**Background**

Switchboard builders feed metered outgoing ways of 300 A through copper bars or a single cable. The revenue meter takes 5 A, so each phase needs a window-type busbar current transformer. It is threaded on while the conductor is dead and open at one end, wired to the meter and sealed by the utility.

**Goals**

- Ratio 300/5 A at 50 Hz, accuracy class 0.5S at 5 VA, security factor 5 at most.
- Pass a bar 60 × 20 mm flat or 50 × 10 mm upright, or a 44 mm cable; locate a flat bar 50 mm wide.
- Each secondary terminal takes a wire of 4 mm² (2.7 mm over its strands) or an M4 ring lug 9 mm wide. It withstands 1.2 N m of tightening and a 60 N pull on the wire.
- The installer can short the secondary without disturbing the meter wires.
- Terminals are finger-safe (IP20), visible while sealed, and secured by 1 mm sealing wire.

**Constraints**

- At most 115 mm wide, 60 mm along the bar, 135 mm high and 0.65 kg.
- 660 V system; 3 kV for one minute; at least 14 mm of creepage from bar to terminals.
- Indoors, −45 to +45 °C.
- Existing accessories must fit:
  - bar clamp: pairs of lipped rails on 8.8 mm centres, 16 mm long and 3.4 mm high, on all four sides of the window;
  - push-in feet: slots 11 × 2.8 mm at the mouth, 12 mm deep, on 66 mm centres;
  - M3 screws on 82.6 × 88.8 mm centres.
- 30,000 a year, at a factory cost of EUR 12 or less.
- The maker moulds small electrical parts and winds coils. The budget covers four new moulds, and there is no resin-casting line.

The designer's answer:

**What 0.5S asks of the ring**

The bar is one primary turn, so 300/5 A means 60 secondary turns. A burden of 5 VA at 5 A is 0.2 ohm. About 5.2 m of copper adds 0.07 ohm warm, so the winding must induce 5 × 0.27 = 1.35 V. Whatever current magnetises the core is missing from the secondary. I aim to keep it under 0.5% of 300 ampere-turns, which is 1.5.

A split core could be fitted without opening the bar, but two joints of only 0.01 mm need 0.72 T / µ0 × 0.02 mm = 11 A peak, or 8 ampere-turns. The brief allows threading on, so the ring stays uncut.

Silicon steel is the cheap material. At a permeability of about 15,000 it takes some 7 ampere-turns in the same section. Bringing that down to target needs about five times the section, and well over 1 kg of steel against a limit of 0.65 kg for the whole product. I choose nanocrystalline ribbon, annealed at 550 °C to a permeability of at least 80,000.

The ring is 76.5 mm inside, 88.5 mm outside and 30 mm long. With 78% fill its net section is 6 × 30 × 0.78 = 140 mm². Flux is 1.35 / (4.44 × 50 × 60 × 140e-6) = 0.72 T. Over a 259 mm path that costs about 1.3 ampere-turns, or 0.44%. The ribbon saturates near 1.25 T, 1.7 times the rated flux, which protects the meter in a fault.

**From the bar's corner to the case's skin**

The window joins the outlines of all the conductors: 61 × 21 mm, 11 × 51 mm, a 45.6 mm circle, and a step 51 mm wide that locates the narrower flat bar. The 60 × 20 bar's corner sets the ring's bore. With its 2.2 mm wall, the tunnel reaches a radius of 34.3 mm there. The finished coil starts at 34.9 mm and ends at 47.6 mm. Another 0.7 mm of air and the 2.2 mm wall give a case 101 mm wide.

That radial budget decides the wire. Three 0.8 mm strands make 1.51 mm², so 5 A runs at 3.3 A/mm². One wire of the same area is 1.39 mm thick and would use up the 0.6 mm of air at the tunnel's corner. The 60 turns lie in one even layer.

The ribbon is brittle and loses permeability under stress, so the wire must not pull on it. A PA6 trough, with 1 mm walls and 0.4 mm of room at the ring's sides, and its 1.4 mm lid carry the winding. Their outer edges are rounded to 1.2 mm for the wire. Polyester tape covers the turns.

**Two halves from one mould**

A deep tray with a flat lid is the obvious case. It needs two moulds, and with the trough, lid and terminal cover that makes five; the budget covers four. Two equal halves, one turned round, need a single mould, which also serves the cost aim. Filling the case with resin is out, since there is no casting line.

The halves are flame-retardant PC, moulded along the window's axis with 0.6° of draft. Four slides free the rails' lips, and the upper one also forms the screw wells. Each half carries a tongue on the right of its seam and a rebate on the left, so any half fits any other. The tongue is 0.9 mm high in a 1.1 mm rebate. A pointed ridge on it melts under ultrasound: its 0.21 mm² of section fills the gap of 0.2 × 0.95 = 0.19 mm².

Six foam pads, squeezed from 2 to 1.4 mm, hold the coil between the floors. Chamfered ribs on the diagonals centre it.

**Terminals where the coil falls away**

Terminals at the top centre would have only 6.7 mm between the case's top and the coil. At 22 mm either side the round coil has dropped away, leaving room for a solder tag 9.5 mm long. The two terminals therefore stand in separate blocks.

Each is one tinned brass plate, 1.5 mm thick, with two M4 screws: one for the meter wire, one for the shorting link. Plain sheet gives only two turns of thread. Drawn collars double the thread to 3 mm. At 1.2 N m the screw pulls about 1.2 / (0.2 × 0.004) = 1,500 N, which over 28 mm² of thread is 53 MPa. A thicker plate or separate nuts would do the same with more brass or more handling.

The plate slides into grooves in both halves and is trapped by the weld. The groove's walls take the tightening torque, about 56 N at each end of the plate. A ramped sill at the groove's end, 1.65 mm thick at its foot, takes the wire's pull.

The entry is 9.6 mm wide, which leaves 2.7 mm beside the screw for the wire. The screws are bought with captive conical washers, which keep their pressure as the copper settles. Ten turns free a screw from the plate, and it lifts out through its 8.2 mm well so that a ring lug can go in.

**One screw to close and seal**

The cover is clear PC, so the connections can be read through it. Each entry has a knock-out arch 8.4 mm wide, too narrow for a finger. Three bridges of 0.7 × 0.5 mm hold it, and at about 40 MPa in shear they break at roughly 40 N.

A single M3 screw in the sunken middle pulls the cover's floor on to the platform. Its nut is trapped at the seam. The screw's neck hangs in a 2.8 mm hole that the thread can't fall through, so it stays with the cover. Sealing wire passes through the screw's tall head and a hole in the cover's wall.

**Order of assembly**

1. Glue the annealed ring into its trough with silicone and glue on the lid.
2. Wind, varnish and tape the coil; sleeve its ends and tape them down.
3. Stick three pads into each half, and put the cover nut and coil into the rear one.
4. Solder each lead to its tag while the plate is held clear of the case; the 31 mm free loop allows this. Slide the plates in.
5. Fit the front half and weld.
6. Fit the terminal screws, test, and apply the label.
7. Fit the cover and its screw.

**Check against the brief**

- Ratio: met, 60 turns to one.
- Class 0.5S: to be tested, above all at 1% of rated current. The calculated magnetising share is 0.44% at rated current, and no turn is trimmed to correct it.
- Security factor: to be tested; calculated at about 1.7.
- Window: met. At its narrowest, on the seam, it is 60.5 × 20.5 mm, 10.5 × 50.5 mm and 45.1 mm across for the 44 mm cable; the step is 50.5 mm wide.
- Lug: met, with at least 9.3 mm of tunnel width for its 9 mm.
- Wire: to be tested, because the 2.7 mm beside the screw leaves nothing to spare. If it binds, the 9.6 mm entry must be widened.
- Torque and pull: to be tested, because both end in plastic.
- Shorting: met, by the second screw on each plate.
- Finger safety, view and sealing: met, with 8.4 mm arches against a 12 mm test finger, a clear cover and 1.6 mm holes in the screw's head for the 1 mm wire.
- Size: met, at 101 mm wide (limit 115), 50.4 mm deep over the rails (60) and 118.5 mm high over the cover (135).
- Mass: met, about 520 g of 650 g.
- Creepage: met, about 37 mm against 14 (28.7 up the face and 8.3 across the top).
- 3 kV: to be tested on every unit.
- Temperature: to be tested. The copper loses 25 × 0.07 = 1.8 W, for about 5 K of rise; the bar's heat comes on top.
- Accessories: met; the rails (16 × 3.4 mm on 8.8 mm centres), slots (11 × 2.8 × 12 mm on 66 mm) and M3 holes (on 82.6 × 88.8 mm) are moulded in.
- Cost: not costed; parts, labour and tools must be priced against EUR 12 before release. The shared mould, single-layer winding and stamped plates serve it.
- Moulds: met, four. No resin is cast.

Four weak spots stay open. The tongue changes sides at the window's centreline, so the lap is broken there for 0.3 mm and the 3 kV test must prove it; if it fails, the tongues must overlap there. A bare wire lies beside its screw and has to enter the narrower arch at a slight angle; if it catches, the arch must grow to the tunnel's width. The cover has no gasket, so the product is for dry rooms; the buyer must be asked whether his are. The secondary must never be opened under load, so the shorting link goes on first; a warning that says so isn't in the model yet and must be added to the cover.

design.py (build123d, millimetres) builds the pieces and their assembly, and ends with product, the parts list, where each made piece names the folder of its shop programs. Its other words: bodies: what moves as one, the first standing still; joins: how the copies of a body hold; joints: a tree, each at 0 in the pose drawn; after: joints that move first; holds_by: the pair that keeps a setting, or hand, or load; stops: copies that meet at the end of a range; followers: pushed along until they touch; order: each copy with the way it comes from, and how far; show: about six seconds of the product at work; comes_out: pulls right out; pushed: stays until it is moved on; in_place: wound, tied or threaded where it sits; yearly: how many are made in a year; spec: the ratings, loads, sizes and flows of such a product; tools: tool points with their payload; harnesses: wires and cables with their ends, holds and runs, cut to length.

FILE: design.py
"""Window-type busbar current transformer, 300/5 A, 5 VA, class 0.5S, 660 V."""
from math import atan2, cos, degrees, hypot, radians, sin, tan

from build123d import *


# Case: two shells from one mould that meet at y = 0, with their origin on the window's axis
WIDTH, HEIGHT, DEPTH = 101, 108.5, 43.6
HALF, TOP = DEPTH / 2, HEIGHT / 2
CORNER_R, EDGE_R, BLEND_R = 4, 0.5, 0.3
WALL, DRAFT = 2.2, 0.6
FLOOR = HALF - WALL
LEAN = HALF * tan(radians(DRAFT))
REBATE_H, TONGUE_H, TONGUE_PLAY = 1.1, 0.9, 0.15  # lapped ultrasonic seam
DIRECTOR_W, DIRECTOR_H, DIRECTOR_ANGLE = 0.7, 0.55, 60  # pointed energy director
DIRECTOR_TIP = DIRECTOR_W - 2 * DIRECTOR_H * tan(radians(DIRECTOR_ANGLE / 2))
FLAT_BAR = (61, 21)  # CT window for a bar 60 x 20
UPRIGHT_BAR = (11, 51)  # CT window for a bar 50 x 10 on edge
STEP = (51, 12.5)  # seat for a flat bar 50 wide: width, depth under the axis
CABLE_D = 45.6
HOLE_PITCH, HOLE_D = (82.6, 88.8), 7.4
HOLE_DEPTH, BOLT_D, TUBE_WALL = 10, 3.4, 1.5  # the corner holes step down to seat an M3 head, washer or nut
RIB_T, RIB_H, RIB_LEAD, COIL_PLAY = 1.2, 9, 3, 0.5  # ribs that lead the coil in and centre it
SLOT, SLOT_PITCH, SLOT_Z = (11, 2.8), 66, 3.3  # for push-in feet, a loose accessory
SLOT_DEPTH = 12
RAIL_L, RAIL_W, RAIL_H, RAIL_PITCH = 16, 2.8, 3.4, 8.8  # for the bar clamp, a loose accessory whose shoulder bears on their inner ends
RAIL_STARTS = {0: 32.8, 90: 28, 180: 32.8, 270: 28}  # direction: distance from the axis
TRACK, TRACK_TAPER = (8.8, 1.7), 0.2  # under the rails' lips
FIELD, FIELD_PITCH, FIELD_DEPTH = (10, 5.4), (49, 82.4), 0.3  # for the terminal marks
BADGE, BADGE_AT = (19.5, 8.8), (24.4, 32)
LABEL, LABEL_AT, LABEL_R, LABEL_T = (24.4, 8.8), (-24.8, 32), 0.8, 0.1

# Terminal platform; heights are above the top of the case
DECK_H, DECK_Y = 2.7, 13.5
BLOCK_X, BLOCK_W, BLOCK_H, BLOCK_R = 22, 12, 7.7, 1
WELL_Y, WELL_D = 7.8, 8.2  # screw and washer pass the well
ENTRY_SILL, ENTRY_TOP = 0.5, 5.4
ENTRY_W = 9.6
RAMP_L, WIRE_STOP_Y = 1.2, 2.5  # the sill rises to the plate; the wall that ends the tunnel holds the plate down
PLATE_W, PLATE_L, PLATE_T, PLATE_CORNER_R = 8.8, 23.4, 1.5, 1  # it lies level with the top of the case
COLLAR_H = 1.5  # drawn and tapped
GROOVE_PLAY, POCKET_PLAY, END_PLAY, LEAD_IN = 0.25, 0.2, 0.15, 0.4
TAG_W, TAG_L, TAG_R, TAG_RELIEF = 4.8, 9.5, 1.5, 1.5  # solder tag
TAG_X = PLATE_W / 2 - PLATE_T  # flush with the plate's edge
EYE_D, EYE_Z, STAMP_R = 2.2, -7, 0.6
SCREW_D, SCREW_PITCH, SCREW_L, SCREW_HEAD, SCREW_HEAD_R = 4, 0.7, 8, (7, 2.6), 1  # M4x8 with the head of ISO 7048
NECK_D, NECK_L = 3.5, 1.1  # its thread is rolled after the washer is on
WASHER_D, WASHER_T, WASHER_CONE, WASHER_BORE = 7.8, 0.8, 0.3, 3.7  # conical: it keeps the pressure, and its rim draws the wire inward
SCREW_SLACK = 0.1  # with no wire in, the screws are left short of tight
M3_NUT = (5.5, 1.8)  # DIN 562 square nut: across flats, height
COVER_NUT_Z, NUT_BOX_W, NUT_PAD_T, M3_CLEAR = -1.3, 9, 0.9, 3.4

# Cover and sealing screw
COVER, COVER_H, COVER_WALL = (59.4, 32), 10, 1.4
TRAY_W, TRAY_Z = 28.6, 4.2
NOTCH_W, NOTCH_H, NOTCH_SLOPE, WIRE_HOLE_D, WIRE_HOLE_Z = 26, 1.2, 55, 2, 6.5
SEAT_W, SEAT_Z = 5.6, 3.7
SEAT_HOLE_D = 2.8  # the sealing screw is turned through it once, and then hangs in it by its neck
GUIDE_W, GUIDE_PITCH = 1, 20  # sloped ribs that centre the cover on the platform
ARCH_W, ARCH_H, ARCH_SLIT, BRIDGE_W, BRIDGE_Z = 8.4, 7.3, 0.7, 0.7, 1.6
BRIDGE_T = 0.5  # thin enough for a thumb to break
SEAL_HEAD, SEAL_HEAD_R, SEAL_HOLE_D, SEAL_HOLE_Z = (5.2, 5.5), 0.2, 1.6, 1.7
SEAL_D, SEAL_PITCH, SEAL_L = 3, 0.5, 5  # M3
SEAL_NECK_D, SEAL_NECK_L, SEAL_NECK_R = SEAL_D - 0.65 * SEAL_PITCH, 3.1, 0.15  # the blank is left unrolled under the head
CROSS_L, CROSS_W, CROSS_DEPTH = 3.6, 0.9, 1.8  # the wings of the cross recesses have straight walls
CROSS_CONE = (1.3, 1.9)  # room for the driver's core, at the floor and at the mouth

# Coil, on its own z axis
CORE_ID, CORE_OD, CORE_H = 76.5, 88.5, 30
CORE_ANNEAL_C, CORE_MU = 550, 80000  # least permeability for class 0.5S: 0.4% of the primary's current magnetises the core
BOX_WALL, BOX_R, LID_T, SPIGOT_H, LID_PLAY = 1, 1.2, 1.4, 0.5, 0.3  # the wire bends round three times its diameter
BOX_PLAY = 0.4  # the nylon doesn't press on the ribbon when it swells or is cold
TURNS, STRANDS, WIRE_D, WRAP_T = 60, 3, 0.8, 0.2
WINDING_T = 1.4  # the enamelled wire, and 0.5 for its bow
PAD, PAD_T, PAD_R, PAD_ANGLES = (20, 8), 2, 1, (0, 120, 240)  # squeezed by 30%
END_GAP, LEAD_ANGLE, LEAD_Y, LEAD_GAP_D = 3, 8, 12, 4.5  # where the winding's ends leave the wrap
TAPE_ANGLE, LOOP_X, LEAD_FIXED, LEAD_FREE = 26, 35, 15.5, 31  # each lead is taped to the coil, then loops to its tag
TROUGH_H = BOX_WALL + CORE_H + LID_PLAY + SPIGOT_H
FLARE = TROUGH_H * tan(radians(DRAFT))
BOX_H = TROUGH_H + LID_T
BOX_RI = CORE_ID / 2 - BOX_PLAY - BOX_WALL - FLARE
BOX_RO = CORE_OD / 2 + BOX_PLAY + BOX_WALL + FLARE
COIL_R = BOX_RO + WINDING_T + WRAP_T

SEAM, FACE = Plane.XZ, Plane.XZ.offset(HALF)
INWARD = Plane(FACE.origin, x_dir=(-1, 0, 0), z_dir=(0, 1, 0))
ON_BASE, HANGING = (Align.CENTER, Align.MIN), (Align.CENTER, Align.MAX)
STANDING = (Align.CENTER, Align.CENTER, Align.MIN)


def case_outline(inset=0):
    with BuildSketch() as outline:
        RectangleRounded(WIDTH - 2 * inset, HEIGHT - 2 * inset, CORNER_R - inset)
    return outline.sketch


def window_outline(grow=0):
    with BuildSketch() as outline:
        for w, h in (FLAT_BAR, UPRIGHT_BAR):
            RectangleRounded(w + 2 * grow, h + 2 * grow, EDGE_R + grow)
        with Locations((0, -STEP[1] / 2)):
            RectangleRounded(STEP[0] + 2 * grow, STEP[1] + 2 * grow, EDGE_R + grow)
        Circle(CABLE_D / 2 + grow)
    return outline.sketch


def platform_outline(inset=0):
    with BuildSketch() as outline:
        with Locations((0, TOP + DECK_H - inset)):
            Rectangle(2 * BLOCK_X, DECK_H + WALL / 2, align=HANGING)
        with Locations((0, TOP + BLOCK_H - inset)), GridLocations(2 * BLOCK_X, 0, 2, 1):
            Rectangle(BLOCK_W - 2 * inset, BLOCK_H + WALL / 2, align=HANGING)
    return outline.sketch


def seam_band(near, far, short=0):
    """The right half of the strip that lies between two depths under the skin of wall, platform and tunnel."""
    with BuildSketch() as band:
        add([case_outline(near), platform_outline(near)])
        add([case_outline(far), platform_outline(far)], mode=Mode.SUBTRACT)
        add(window_outline(far - LEAN))
        add(window_outline(near - LEAN), mode=Mode.SUBTRACT)
        # It stops short of the terminal plate and the cover nut
        with Locations((BLOCK_X, TOP)):
            Rectangle(BLOCK_W + 2 * short, 2 * (PLATE_T + WALL / 2 + short), mode=Mode.SUBTRACT)
        with Locations((0, TOP)):
            Rectangle(NUT_BOX_W + 2 * short, 2 * DECK_H, mode=Mode.SUBTRACT)
        split(bisect_by=Plane.YZ.offset(short))
    return band.sketch


def track_plane(angle):
    """Square to a pair of rails at their inner end; y points out of the face."""
    way = Vector(cos(radians(angle)), 0, sin(radians(angle)))
    return Plane(FACE.origin + way * RAIL_STARTS[angle], FACE.z_dir.cross(way), way)


def make_track():
    """The room under a pair of rails' lips; its draft opens away from the window."""
    with BuildPart() as track:
        with BuildSketch():
            Rectangle(TRACK[0] - 2 * TRACK_TAPER, TRACK[1] - TRACK_TAPER, align=ON_BASE)
        with BuildSketch(Plane.XY.offset(RAIL_L)):
            Rectangle(*TRACK, align=ON_BASE)
        loft()
    return track.part


def make_wire_tunnel():
    """The room for a wire or lug, from the block's face to the wire stop; its origin is on the top of the case."""
    mouth = Plane((0, -DECK_Y, 0), x_dir=(-1, 0, 0), z_dir=(0, 1, 0))
    with BuildPart() as tunnel:
        with BuildSketch(mouth), Locations((0, ENTRY_TOP)):
            Rectangle(ENTRY_W, ENTRY_TOP - PLATE_T, align=HANGING)
        extrude(amount=DECK_Y - WIRE_STOP_Y, taper=DRAFT)
        for depth, sill in ((0, ENTRY_SILL), (RAMP_L, PLATE_T + LEAN)):
            with BuildSketch(mouth.offset(depth)), Locations((0, ENTRY_TOP - WALL)):
                Rectangle(ENTRY_W - 2 * depth * tan(radians(DRAFT)), ENTRY_TOP - WALL - sill, align=HANGING)
        loft()
    return tunnel.part


def make_coil_rib():
    with BuildPart() as rib:
        start, end = COIL_R + COIL_PLAY, (hypot(*HOLE_PITCH) - HOLE_D) / 2
        with BuildSketch(), Locations(((start + end) / 2, 0)):
            Rectangle(end - start, RIB_T)
        extrude(amount=RIB_H, taper=DRAFT)
        chamfer(rib.edges().group_by(Axis.Z)[-1].sort_by(Axis.X)[0], RIB_LEAD)
    return rib.part


def make_shell():
    """The front shell."""
    with BuildPart() as shell:
        # Tray
        with BuildSketch(SEAM):
            add(case_outline())
        extrude(amount=HALF, taper=DRAFT)
        fillet(shell.edges().group_by(Axis.Y)[0], EDGE_R)
        with BuildSketch(SEAM):
            add(case_outline(WALL))
        extrude(amount=FLOOR, taper=DRAFT, mode=Mode.SUBTRACT)
        fillet(shell.faces().filter_by(Axis.Y).sort_by(Axis.Y)[1].edges(), WALL / 2)

        # Inside: window tunnel, corner tubes, foot boxes, coil ribs and a pad under the cover nut
        for depth, grow in ((WALL, WALL), (HALF, WALL - LEAN)):
            with BuildSketch(INWARD.offset(depth)):
                add(window_outline(grow))
        loft()
        for bore, length in ((HOLE_D, HOLE_DEPTH), (BOLT_D + 2 * LEAN, FLOOR)):
            with BuildSketch(INWARD.offset(WALL)):
                with GridLocations(*HOLE_PITCH, 2, 2):
                    Circle(bore / 2 + TUBE_WALL)
            extrude(amount=length, taper=DRAFT)
        with BuildSketch(INWARD.offset(WALL / 2)):
            with Locations((0, WALL / 2 - TOP)), GridLocations(SLOT_PITCH, 0, 2, 1):
                Rectangle(SLOT[0] + 2 * TUBE_WALL, SLOT_Z + SLOT[1] / 2 + TUBE_WALL - WALL / 2, align=ON_BASE)
        extrude(amount=SLOT_DEPTH + TUBE_WALL - WALL / 2, taper=DRAFT)
        diagonal = degrees(atan2(*HOLE_PITCH))
        for angle in (diagonal, -diagonal):
            with Locations(INWARD.offset(WALL)), PolarLocations(0, 2, 90 + angle):
                add(make_coil_rib())
        with BuildSketch(INWARD.offset(WALL / 2)):
            with Locations((0, TOP - WALL + LEAN)):
                Rectangle(NUT_BOX_W, NUT_PAD_T, align=HANGING)
        extrude(amount=FLOOR + WALL / 2, taper=DRAFT)

        # Terminal platform, cored from inside
        with BuildSketch(SEAM) as platform:
            add(platform_outline())
            fillet(platform.vertices().group_by(Axis.Y)[-1], BLOCK_R)
        extrude(amount=DECK_Y, taper=DRAFT)
        hollow_w = BLOCK_X - BLOCK_W / 2 - NUT_BOX_W / 2
        with BuildSketch(SEAM):
            with Locations((0, TOP + DECK_H - WALL)), GridLocations(NUT_BOX_W + hollow_w, 0, 2, 1):
                Rectangle(hollow_w, DECK_H + WALL, align=HANGING)
            with Locations((0, TOP + COVER_NUT_Z + M3_NUT[1])):
                Rectangle(M3_CLEAR + POCKET_PLAY, M3_NUT[1] + POCKET_PLAY, align=HANGING)
        extrude(amount=DECK_Y - WALL, taper=DRAFT, mode=Mode.SUBTRACT)

        # Cover nut's pocket with its flared mouth, and the sealing screw's hole
        for flare, depth, taper in ((0, M3_NUT[0] / 2 + POCKET_PLAY, 0), (LEAD_IN, LEAD_IN, 45)):
            with BuildSketch(SEAM), Locations((0, TOP + COVER_NUT_Z + M3_NUT[1] + flare)):
                Rectangle(M3_NUT[0] + 2 * (POCKET_PLAY + flare), M3_NUT[1] + POCKET_PLAY + 2 * flare, align=HANGING)
            extrude(amount=depth, taper=taper, mode=Mode.SUBTRACT)
        with Locations((0, 0, TOP)):
            Cylinder(M3_CLEAR / 2, 2 * (DECK_H + WALL), mode=Mode.SUBTRACT)

        # Plate groove with its flared mouth, over a channel for the collars and a notch for the tag
        groove_w, groove_l = PLATE_W + 2 * GROOVE_PLAY, PLATE_L / 2 + END_PLAY
        for flare, depth, taper in ((0, groove_l, DRAFT), (LEAD_IN, LEAD_IN, 45)):
            with BuildSketch(SEAM), Locations((0, TOP + PLATE_T + POCKET_PLAY + flare)), GridLocations(2 * BLOCK_X, 0, 2, 1):
                Rectangle(groove_w, PLATE_T + POCKET_PLAY + END_PLAY + 2 * flare, align=HANGING)
            extrude(amount=depth, taper=taper, mode=Mode.SUBTRACT)
        for width, depth in ((SCREW_D + PLATE_T + 2 * LEAD_IN, groove_l), (groove_w, TAG_W / 2 + LEAD_IN)):
            with BuildSketch(SEAM), Locations((0, TOP + PLATE_T / 2)), GridLocations(2 * BLOCK_X, 0, 2, 1):
                Rectangle(width, 2 * WALL, align=HANGING)
            extrude(amount=depth, taper=DRAFT, mode=Mode.SUBTRACT)

        # Wire tunnels and screw wells
        with Locations((0, 0, TOP)), GridLocations(2 * BLOCK_X, 0, 2, 1):
            add(make_wire_tunnel(), mode=Mode.SUBTRACT)
            with Locations((0, -WELL_Y, ENTRY_TOP - WALL / 2)):
                Cylinder(WELL_D / 2, BLOCK_H, align=STANDING, mode=Mode.SUBTRACT)

        # Window, corner holes, foot slots, marking fields and the label's recess
        with BuildSketch(INWARD) as window:
            add(window_outline())
            corners = window.edges().filter_by(lambda edge: edge.length < 2 * EDGE_R)
            fillet(window.vertices() - corners.vertices(), EDGE_R)
        extrude(amount=HALF, taper=DRAFT, mode=Mode.SUBTRACT)
        fillet(shell.faces().sort_by(Axis.Y)[0].inner_wires()[0].edges(), BLEND_R)
        for bore, length in ((HOLE_D, HOLE_DEPTH), (BOLT_D + 2 * LEAN, HALF)):
            with BuildSketch(INWARD):
                with GridLocations(*HOLE_PITCH, 2, 2):
                    Circle(bore / 2)
            extrude(amount=length, taper=DRAFT, mode=Mode.SUBTRACT)
        with BuildSketch(INWARD):
            with Locations((0, SLOT_Z - TOP)), GridLocations(SLOT_PITCH, 0, 2, 1):
                Rectangle(*SLOT)
        extrude(amount=SLOT_DEPTH, taper=DRAFT, mode=Mode.SUBTRACT)
        with BuildSketch(FACE):
            with GridLocations(*FIELD_PITCH, 2, 2):
                Rectangle(*FIELD)
            with Locations(BADGE_AT):
                Rectangle(*BADGE)
            with Locations(LABEL_AT):
                Rectangle(*(size + POCKET_PLAY for size in LABEL))
        extrude(amount=-FIELD_DEPTH, mode=Mode.SUBTRACT)

        # Four pairs of rails, undercut toward each other
        with BuildSketch(FACE):
            for angle, start in RAIL_STARTS.items():
                with PolarLocations(start + RAIL_L / 2, 1, angle), GridLocations(0, RAIL_PITCH, 1, 2):
                    Rectangle(RAIL_L, RAIL_W)
        extrude(amount=RAIL_H, taper=DRAFT)
        fillet(shell.edges().group_by(Axis.Y)[0], BLEND_R)
        for angle in RAIL_STARTS:
            add(track_plane(angle) * make_track(), mode=Mode.SUBTRACT)

        # Seam: a rebate on the left, a tongue on the right
        with BuildSketch(SEAM):
            add(seam_band(WALL / 2, WALL + TONGUE_PLAY))
            mirror(about=Plane.YZ, mode=Mode.REPLACE)
        extrude(amount=REBATE_H, mode=Mode.SUBTRACT)
        with BuildSketch(SEAM):
            add(seam_band(WALL / 2 + TONGUE_PLAY, WALL, TONGUE_PLAY))
        extrude(amount=-TONGUE_H)
        # The energy director is drawn as moulded; it melts and fills the gap to the other shell's rebate
        middle = (WALL / 2 + TONGUE_PLAY + WALL) / 2
        root = SEAM.offset(-TONGUE_H) * seam_band(middle - DIRECTOR_W / 2, middle + DIRECTOR_W / 2, TONGUE_PLAY)
        tip = SEAM.offset(-TONGUE_H - DIRECTOR_H) * seam_band(middle - DIRECTOR_TIP / 2, middle + DIRECTOR_TIP / 2, TONGUE_PLAY)
        for sections in zip(root.faces().sort_by(SortBy.AREA), tip.faces().sort_by(SortBy.AREA)):
            loft(sections, ruled=True)
    return shell.part


def arch_slits(bridged=False):
    """The slits round both knock-outs of a long wall; three bridges hold each."""
    with BuildSketch() as slits:
        with GridLocations(2 * BLOCK_X, 0, 2, 1):
            SlotOverall(2 * ARCH_H, ARCH_W, rotation=90)
            SlotOverall(2 * (ARCH_H - ARCH_SLIT), ARCH_W - 2 * ARCH_SLIT, rotation=90, mode=Mode.SUBTRACT)
            if bridged:
                Rectangle(BRIDGE_W, 2 * COVER_H, mode=Mode.SUBTRACT)
                with Locations((0, BRIDGE_Z)):
                    Rectangle(2 * ARCH_W, BRIDGE_W, mode=Mode.SUBTRACT)
        Rectangle(COVER[0], COVER_H, align=HANGING, mode=Mode.SUBTRACT)
    return slits.sketch


def make_cover():
    inside_l, inside_w = (size - 2 * COVER_WALL for size in COVER)
    with BuildPart() as cover:
        with BuildSketch():
            Rectangle(*COVER)
        extrude(amount=COVER_H, taper=DRAFT)
        with BuildSketch():
            Rectangle(inside_l, inside_w)
        extrude(amount=COVER_H - COVER_WALL, taper=DRAFT, mode=Mode.SUBTRACT)
        # Sunken middle that bears on the platform
        from_top = -Plane.XY.offset(COVER_H)
        with BuildSketch(from_top):
            Rectangle(TRAY_W + 2 * COVER_WALL, COVER[1] - COVER_WALL)
        extrude(amount=COVER_H - DECK_H, taper=DRAFT)
        with BuildSketch(from_top):
            Rectangle(TRAY_W, inside_w)
        extrude(amount=COVER_H - TRAY_Z, taper=DRAFT, mode=Mode.SUBTRACT)
        with Locations((0, 0, SEAT_Z)):
            Box(SEAT_W, SEAT_W, COVER_WALL, align=STANDING, mode=Mode.SUBTRACT)
            Hole(SEAT_HOLE_D / 2)
        in_wall = (COVER[1] - COVER_WALL) / 2
        with BuildSketch(*(Plane.YZ.offset(side * GUIDE_PITCH / 2) for side in (-1, 1))):
            Polygon((in_wall, 0), (in_wall, DECK_H), (DECK_Y + POCKET_PLAY, DECK_H), align=None)
            mirror(about=Plane.YZ)
        extrude(amount=GUIDE_W / 2, both=True)
        # Notches, seal holes and knock-outs
        with BuildSketch(Plane.XZ):
            with Locations((0, COVER_H)):
                Trapezoid(NOTCH_W, NOTCH_H, NOTCH_SLOPE, rotation=180, align=ON_BASE)
            with Locations((0, WIRE_HOLE_Z)):
                Circle(WIRE_HOLE_D / 2)
            add(arch_slits(bridged=True))
        extrude(amount=COVER[1], both=True, mode=Mode.SUBTRACT)
        for wall in (Plane.XZ, Plane.XZ.rotated((0, 0, 180))):
            with BuildSketch(wall.offset(inside_w / 2 + BRIDGE_T)):
                add(arch_slits())
            extrude(amount=COVER_WALL, mode=Mode.SUBTRACT)
    return cover.part


def cross_recess():
    with BuildSketch() as cross:
        Rectangle(CROSS_L, CROSS_W)
        Rectangle(CROSS_W, CROSS_L)
    return cross.sketch


def make_recess():
    with BuildPart() as recess:
        with BuildSketch():
            add(cross_recess())
        extrude(amount=CROSS_DEPTH)
        Cone(*(d / 2 for d in CROSS_CONE), CROSS_DEPTH, align=STANDING)
    return recess.part


def make_sealing_screw():
    head_d, head_h = SEAL_HEAD
    with BuildPart() as screw:
        Cylinder(head_d / 2, head_h, align=STANDING)
        fillet(screw.edges().filter_by(GeomType.CIRCLE), SEAL_HEAD_R)
        with Locations((0, 0, -SEAL_L)):
            Cylinder(SEAL_D / 2, SEAL_L - SEAL_NECK_L, align=STANDING)
            Cylinder(SEAL_NECK_D / 2, SEAL_L, align=STANDING)
        chamfer(screw.edges().sort_by(Axis.Z)[0], SEAL_HEAD_R)
        fillet(screw.edges().filter_by(GeomType.CIRCLE).group_by(SortBy.RADIUS)[1].sort_by(Axis.Z)[-1], SEAL_NECK_R)
        with Locations((0, 0, head_h - CROSS_DEPTH)):
            add(make_recess(), mode=Mode.SUBTRACT)
        with BuildSketch(Plane.XZ, Plane.YZ):
            with Locations((0, SEAL_HOLE_Z)):
                Circle(SEAL_HOLE_D / 2)
        extrude(amount=head_d, both=True, mode=Mode.SUBTRACT)
    return screw.part


def make_terminal_screw():
    head_d, head_h = SCREW_HEAD
    with BuildPart() as screw:
        Cylinder(head_d / 2, head_h, align=STANDING)
        fillet(screw.edges().sort_by(Axis.Z)[-1], SCREW_HEAD_R)
        with Locations((0, 0, -SCREW_L)):
            Cylinder(SCREW_D / 2, SCREW_L - NECK_L, align=STANDING)
            Cylinder(NECK_D / 2, SCREW_L, align=STANDING)
        chamfer(screw.edges().sort_by(Axis.Z)[0], SCREW_PITCH / 2)
        with Locations((0, 0, head_h - CROSS_DEPTH)):
            add(make_recess(), mode=Mode.SUBTRACT)
    return screw.part


def make_cover_nut():
    across_flats, height = M3_NUT
    with BuildPart() as nut:
        with BuildSketch():
            Rectangle(across_flats, across_flats)
            Circle(SEAL_D / 2, mode=Mode.SUBTRACT)
        extrude(amount=height)
    return nut.part


def make_clamp_washer():
    bore, rim = WASHER_BORE / 2, WASHER_D / 2
    with BuildPart() as washer:
        with BuildSketch(Plane.XZ):
            Polygon((bore, WASHER_CONE), (rim, 0), (rim, WASHER_T), (bore, WASHER_CONE + WASHER_T), align=None)
        revolve(axis=Axis.Z)
    return washer.part


def make_terminal_plate():
    bend_x = TAG_X - TAG_R
    with BuildPart() as plate:
        with BuildSketch() as flat:
            Rectangle(PLATE_W, PLATE_L)
            with Locations((bend_x - TAG_RELIEF, 0)):
                Rectangle(PLATE_W, TAG_W + 2 * TAG_RELIEF, align=(Align.MIN, Align.CENTER), mode=Mode.SUBTRACT)
            with Locations((bend_x, 0)):
                Rectangle(2 * TAG_RELIEF, TAG_W, align=(Align.MAX, Align.CENTER))
            fillet(flat.vertices().filter_by(lambda v: abs(v.X - bend_x) > TAG_RELIEF / 2 and abs(v.Y) < WELL_Y), STAMP_R)
            fillet(flat.vertices().filter_by(lambda v: abs(v.Y) > WELL_Y), PLATE_CORNER_R)
        extrude(amount=PLATE_T)
        with Locations((0, 0, -COLLAR_H)), GridLocations(0, 2 * WELL_Y, 1, 2):
            Cylinder((SCREW_D + PLATE_T) / 2, COLLAR_H, align=STANDING)
            Hole(SCREW_D / 2)
        # Solder tag, bent down between the screws
        with BuildSketch(Plane.YZ.offset(bend_x)):
            Rectangle(TAG_W, PLATE_T, align=ON_BASE)
        revolve(axis=Axis((bend_x, 0, -TAG_R), (0, 1, 0)), revolution_arc=90)
        with BuildSketch(Plane.YZ.offset(TAG_X)) as tag:
            with Locations((0, -TAG_R)):
                Rectangle(TAG_W, TAG_L - TAG_R, align=HANGING)
            fillet(tag.vertices().group_by(Axis.Y)[0], 2 * STAMP_R)
            with Locations((0, EYE_Z)):
                Circle(EYE_D / 2, mode=Mode.SUBTRACT)
        extrude(amount=PLATE_T)
    return plate.part


def make_ring(bore, outside, height):
    with BuildPart() as ring:
        with BuildSketch():
            Circle(outside / 2)
            Circle(bore / 2, mode=Mode.SUBTRACT)
        extrude(amount=height)
    return ring.part


def make_core():
    return make_ring(CORE_ID, CORE_OD, CORE_H)


def make_coil_pad():
    with BuildPart() as pad:
        with BuildSketch():
            RectangleRounded(*PAD, PAD_R)
        extrude(amount=PAD_T)
    return pad.part


def make_core_trough():
    with BuildPart() as trough:
        with BuildSketch(Plane.XZ) as section:
            Polygon((BOX_RI + FLARE, 0), (BOX_RO - FLARE, 0), (BOX_RO, TROUGH_H), (BOX_RI, TROUGH_H), align=None)
            fillet(section.vertices().group_by(Axis.Y)[0], BOX_R)
            inner, outer = BOX_RI + BOX_WALL, BOX_RO - BOX_WALL
            Polygon((inner + FLARE, BOX_WALL), (outer - FLARE, BOX_WALL), (outer, TROUGH_H), (inner, TROUGH_H),
                    align=None, mode=Mode.SUBTRACT)
        revolve(axis=Axis.Z)
    return trough.part


def make_core_lid():
    with BuildPart() as lid:
        with BuildSketch(Plane.XZ) as section:
            with Locations(((BOX_RI + BOX_RO) / 2, 0)):
                Rectangle(BOX_RO - BOX_RI, LID_T, align=ON_BASE)
                fillet(section.vertices().group_by(Axis.Y)[-1], BOX_R)
                with GridLocations(BOX_RO - BOX_RI - 3 * BOX_WALL - LID_PLAY, 0, 2, 1):
                    Rectangle(BOX_WALL, SPIGOT_H, align=HANGING)
        revolve(axis=Axis.Z)
    return lid.part


def make_layer(under, thickness):
    """A shell round the core's box, over a layer that is already there."""
    with BuildPart() as layer:
        with BuildSketch(Plane.XZ):
            with Locations(((BOX_RI + BOX_RO) / 2, 0)):
                for build, mode in ((under + thickness, Mode.ADD), (under, Mode.SUBTRACT)):
                    RectangleRounded(BOX_RO - BOX_RI + 2 * build, BOX_H + 2 * build, BOX_R + build, mode=mode)
        revolve(axis=Axis.Z)
    return layer.part


def make_winding():
    """The room that the turns fill; its eye ignores the trough's draft"""
    with BuildPart() as winding:
        add(make_layer(0, WINDING_T))
        # The gap between the first turn and the last
        with Locations((0, COIL_R, 0)):
            Box(END_GAP, 4 * WINDING_T, CORE_H, mode=Mode.SUBTRACT)
    return winding.part


def make_wrap():
    with BuildPart() as wrap:
        add(make_layer(WINDING_T, WRAP_T))
        with Locations(Rot(Z=LEAD_ANGLE), Rot(Z=-LEAD_ANGLE)), Locations((0, COIL_R, LEAD_Y)):
            Cylinder(LEAD_GAP_D / 2, WINDING_T, rotation=(90, 0, 0), mode=Mode.SUBTRACT)
    return wrap.part


def make_rating_label():
    with BuildPart() as label:
        with BuildSketch():
            RectangleRounded(*LABEL, LABEL_R)
        extrude(amount=LABEL_T)
    return label.part


TERMINALS = [(x, y) for y in (WELL_Y, -WELL_Y) for x in (BLOCK_X, -BLOCK_X)]
SCREW_AT = HEIGHT + PLATE_T + WASHER_T + WASHER_CONE + SCREW_SLACK

if __name__ == "__main__":
    axis = Pos(0, 0, TOP)
    coil = axis * Rot(X=90)
    shell, pad, plate = make_shell(), make_coil_pad(), make_terminal_plate()
    screw, washer = make_terminal_screw(), make_clamp_washer()
    assembly = Compound(children=[
        axis * Rot(Z=180) * shell,  # Rear shell-1
        axis * shell,  # Front shell-1
        coil * Pos(0, 0, -BOX_H / 2) * make_core_trough(),  # Core trough-1
        coil * Pos(0, 0, BOX_WALL - BOX_H / 2) * make_core(),  # Core-1
        coil * Pos(0, 0, TROUGH_H - BOX_H / 2) * make_core_lid(),  # Core lid-1
        coil * make_winding(),  # Winding-1
        coil * make_wrap(),  # Wrap-1
        *[coil * Rot(Z=a) * Pos(0, (BOX_RI + BOX_RO) / 2, z) * pad for z in (-FLOOR, FLOOR - PAD_T) for a in PAD_ANGLES],  # Coil pad
        Pos(BLOCK_X, 0, HEIGHT) * plate,  # Terminal plate-1
        Pos(-BLOCK_X, 0, HEIGHT) * Rot(Z=180) * plate,  # Terminal plate-2
        *[Pos(x, y, HEIGHT + PLATE_T) * washer for x, y in TERMINALS],  # Clamp washer
        *[Pos(x, y, SCREW_AT) * screw for x, y in TERMINALS],  # Terminal screw
        Pos(0, 0, HEIGHT + COVER_NUT_Z) * make_cover_nut(),  # Cover nut-1
        Pos(0, 0, HEIGHT) * make_cover(),  # Cover-1
        Pos(0, 0, HEIGHT + SEAT_Z) * make_sealing_screw(),  # Sealing screw-1
        coil * Pos(*LABEL_AT, HALF - FIELD_DEPTH) * make_rating_label(),  # Rating label-1
    ])

UP, FRONT = [0, 0, 1], [0, -1, 0]
CASE_FINISH, PRIMARY_AMPS = "#74b0e8 plastic", 300
TERMINAL_SCREW = {"bought": "terminal screw M4x8, class 5.8, cross recess, with captive conical spring washer", "material": "steel", "finish": "zinc steel"}
TERMINAL_SHUT, TERMINAL_OUT = round(-360 * SCREW_SLACK / SCREW_PITCH), 360 * 10  # it then has left the plate, and a ring lug goes in
WASHER_LIFT = TERMINAL_OUT / 360 * SCREW_PITCH + SCREW_SLACK + WASHER_T - NECK_L
SEAL_FREE, COVER_LIFT = 360 * 4, 18  # the sealing screw has left its nut, and comes off with the cover
REAR_PADS, FRONT_PADS = ([f"Coil pad-{n}" for n in numbers] for numbers in ((1, 2, 3), (4, 5, 6)))


def lead(net, side, plate):
    """One end of the winding: its own strands in a sleeve, tinned and soldered into the tag before the plate is slid home."""
    def on_coil(angle, r):
        return [side * r * sin(radians(angle)), -LEAD_Y, TOP + r * cos(radians(angle))]

    tape, eye_z = radians(TAPE_ANGLE), HEIGHT + EYE_Z
    return {
        "name": f"Lead {net}", "after": plate,
        "ends": {"coil": {"on": "Winding-1", "by": "lead", "at": on_coil(LEAD_ANGLE, BOX_RO + WINDING_T), "out": [side, 0, 0.4]},
                 "tag": {"on": plate, "by": "solder", "at": [side * (BLOCK_X + PLATE_W / 2), 0, eye_z], "out": [side, 0, 0]}},
        "holds": {"tape": {"by": "tape", "on": "Wrap-1", "at": on_coil(TAPE_ANGLE, COIL_R + WINDING_T), "along": [side * cos(tape), 0, -sin(tape)]}},
        "runs": [["coil", LEAD_FIXED, "tape", LEAD_FREE, [side * LOOP_X, -LEAD_Y / 2, eye_z - WALL], "tag"]],
        "wires": [[net, "coil.1", "tag.1", "1.5 mm2 enamelled " + ("red" if side > 0 else "black"), PRIMARY_AMPS / TURNS]],
    }


product = {
    "name": "Busbar current transformer 300/5 A",
    "yearly": 30000,
    "pieces": {
        "Rear shell": {"folder": "shell", "material": "PC V0", "finish": CASE_FINISH},
        "Front shell": {"folder": "shell", "material": "PC V0", "finish": CASE_FINISH},
        "Core trough": {"folder": "core_trough", "material": "PA6 V0", "finish": "white plastic"},
        "Core": {"folder": "core", "material": "nanocrystalline iron ribbon", "finish": "steel"},
        "Core lid": {"folder": "core_lid", "material": "PA6 V0", "finish": "white plastic"},
        "Winding": {"folder": "winding", "material": "copper winding", "finish": "copper"},
        "Wrap": {"folder": "wrap", "material": "insulation winding", "finish": "yellow plastic"},  # polyester tape
        "Coil pad": {"folder": "coil_pad", "material": "foam", "finish": "black foam"},
        "Terminal plate": {"folder": "terminal_plate", "material": "brass C260", "finish": "tin", "threads": [
            {"male": False, "d": SCREW_D, "pitch": SCREW_PITCH, "from": [0, y, PLATE_T], "to": [0, y, -COLLAR_H]} for y in (WELL_Y, -WELL_Y)]},
        "Clamp washer": {**TERMINAL_SCREW, "grams": 0.2},
        "Terminal screw": {**TERMINAL_SCREW, "grams": 1.3, "threads": [
            {"male": True, "d": SCREW_D, "pitch": SCREW_PITCH, "from": [0, 0, -NECK_L], "to": [0, 0, -SCREW_L]}]},
        "Cover nut": {"bought": "square nut DIN 562 M3", "material": "steel", "finish": "zinc steel", "grams": 0.3, "threads": [
            {"male": False, "d": SEAL_D, "pitch": SEAL_PITCH, "from": [0, 0, 0], "to": [0, 0, M3_NUT[1]]}]},
        "Cover": {"folder": "cover", "material": "PC V0", "finish": "clear"},
        "Sealing screw": {"folder": "sealing_screw", "material": "cold-heading steel C10C", "finish": "nickel",
                          "threads": [{"male": True, "d": SEAL_D, "pitch": SEAL_PITCH, "from": [0, 0, -SEAL_NECK_L], "to": [0, 0, -SEAL_L]}]},
        "Rating label": {"folder": "rating_label", "material": "polyester film", "finish": "clear"},
    },
    "bodies": {"case": ["Rear shell-1", "Front shell-1"], "cover": ["Cover-1"], "sealing screw": ["Sealing screw-1"],
               **{f"screw {n}": [f"Terminal screw-{n}"] for n in range(1, 5)},
               **{f"washer {n}": [f"Clamp washer-{n}"] for n in range(1, 5)}},
    "joins": [
        ["Front shell-1", "Rear shell-1", "weld"],  # ultrasonic
        ["Core-1", "Core trough-1", "glue"],  # dabs of silicone
        ["Core lid-1", "Core trough-1", "glue"],  # a bead of it on both rims, cured before winding
        ["Winding-1", "Core trough-1", "glue"],  # varnish
        ["Winding-1", "Core lid-1", "glue"],
        ["Wrap-1", "Winding-1", "glue"],  # adhesive tape
        # The pads are adhesive on both faces
        *[[pad, other, "glue"] for pads, shell in ((REAR_PADS, "Rear shell-1"), (FRONT_PADS, "Front shell-1"))
          for pad in pads for other in (shell, "Wrap-1")],
        ["Rating label-1", "Front shell-1", "glue"],
    ],
    "joints": [
        # The sealing screw holds the cover shut; the hand holds it only while it is off
        {"name": "lift", "type": "slide", "on": "case", "moves": "cover", "at": [0, 0, HEIGHT], "axis": UP,
         "range": [0, COVER_LIFT], "comes_out": True, "holds_by": "hand", "after": {"seal": SEAL_FREE}},
        # The captive screw rides on the cover; its thread is in the case's nut
        {"name": "seal", "type": "screw", "on": "cover", "moves": "sealing screw", "at": [0, 0, HEIGHT], "axis": UP,
         "pitch": SEAL_PITCH, "range": [0, SEAL_FREE], "comes_out": True},
        *[{"name": f"terminal {n}", "type": "screw", "on": "case", "moves": f"screw {n}", "at": [x, y, SCREW_AT], "axis": UP,
           "pitch": SCREW_PITCH, "range": [TERMINAL_SHUT, TERMINAL_OUT], "comes_out": True,
           "after": {"seal": SEAL_FREE, "lift": COVER_LIFT}} for n, (x, y) in enumerate(TERMINALS, 1)],
        *[{"name": f"clamp {n}", "type": "slide", "on": "case", "moves": f"washer {n}", "at": [x, y, SCREW_AT], "axis": UP,
           "range": [0, WASHER_LIFT], "comes_out": True} for n, (x, y) in enumerate(TERMINALS, 1)],
    ],
    "stops": [{"joint": f"clamp {n}", "at": 0, "between": [f"Clamp washer-{n}", "Terminal plate-1" if x > 0 else "Terminal plate-2"]}
              for n, (x, y) in enumerate(TERMINALS, 1)],
    # Each washer rises on its screw's thread and comes out through the well with it
    "followers": [{"joint": f"clamp {n}", "between": [f"Clamp washer-{n}", f"Terminal screw-{n}"], "pushed": True} for n in range(1, 5)],
    "harnesses": [lead("S1", 1, "Terminal plate-1"), lead("S2", -1, "Terminal plate-2")],
    "order": [
        {"group": "coil", "steps": [
            {"put": ["Core trough-1"]},
            {"put": ["Core-1"], "from": FRONT, "travel": 40},
            {"put": ["Core lid-1"], "from": FRONT, "travel": 10},
            {"put": ["Winding-1"], "in_place": "wound"},
            {"put": ["Wrap-1"], "in_place": "wound"}]},
        {"group": "front", "steps": [
            {"put": ["Front shell-1"]},
            {"put": FRONT_PADS, "from": [0, 1, 0], "travel": 30}]},
        {"put": ["Rear shell-1"]},
        {"put": [*REAR_PADS, "Cover nut-1"], "from": FRONT, "travel": 30},
        {"put": ["@coil"], "from": FRONT, "travel": 50},
        {"put": ["Terminal plate-1"], "from": FRONT, "travel": 13},
        {"put": ["Terminal plate-2"], "from": FRONT, "travel": 13},
        {"put": ["@front"], "from": FRONT, "travel": 50},
        *[{"put": [f"Terminal screw-{n}", f"Clamp washer-{n}"], "from": UP, "travel": 15} for n in range(1, 5)],
        {"put": ["Rating label-1"], "from": FRONT, "travel": 10},
        {"put": ["Cover-1"], "from": UP, "travel": 15},
        {"put": ["Sealing screw-1"], "from": UP, "travel": 15},
    ],
    "show": [
        {"move": {"seal": SEAL_FREE}, "seconds": 1.2},
        {"move": {"lift": COVER_LIFT}, "seconds": 1},
        {"move": {"terminal 3": TERMINAL_OUT / 2, "terminal 4": TERMINAL_OUT / 2}, "seconds": 1},
        {"move": {"terminal 3": 0, "terminal 4": 0}, "seconds": 1},
        {"move": {"lift": 0}, "seconds": 1},
        {"move": {"seal": 0}, "seconds": 1.2},
    ],
    "spec": {"volts": 660, "amps": PRIMARY_AMPS, "hz": 50, "ka": 18,  # of the user's bar; the terminals carry 5 A
             "watts_lost": 1.8, "ip": 20,
             "grams": 520,  # the ribbon fills 78% of the core
             "size": [WIDTH, DEPTH + 2 * RAIL_H, HEIGHT + COVER_H],
             "mates": [["Front shell-1", "CT window 60"], ["Rear shell-1", "CT window 60"]],
             "loads": [{"joint": "terminal 3", "newton_metres": 1.2},  # tightening torque of an M4 terminal
                       {"on": "Terminal plate-1", "newtons": 60, "way": FRONT}],  # pull on a wire of 4 mm2
             "swap": {"pull": FRONT, "grip": "Front shell-1", "live": False, "tools": True}},
}
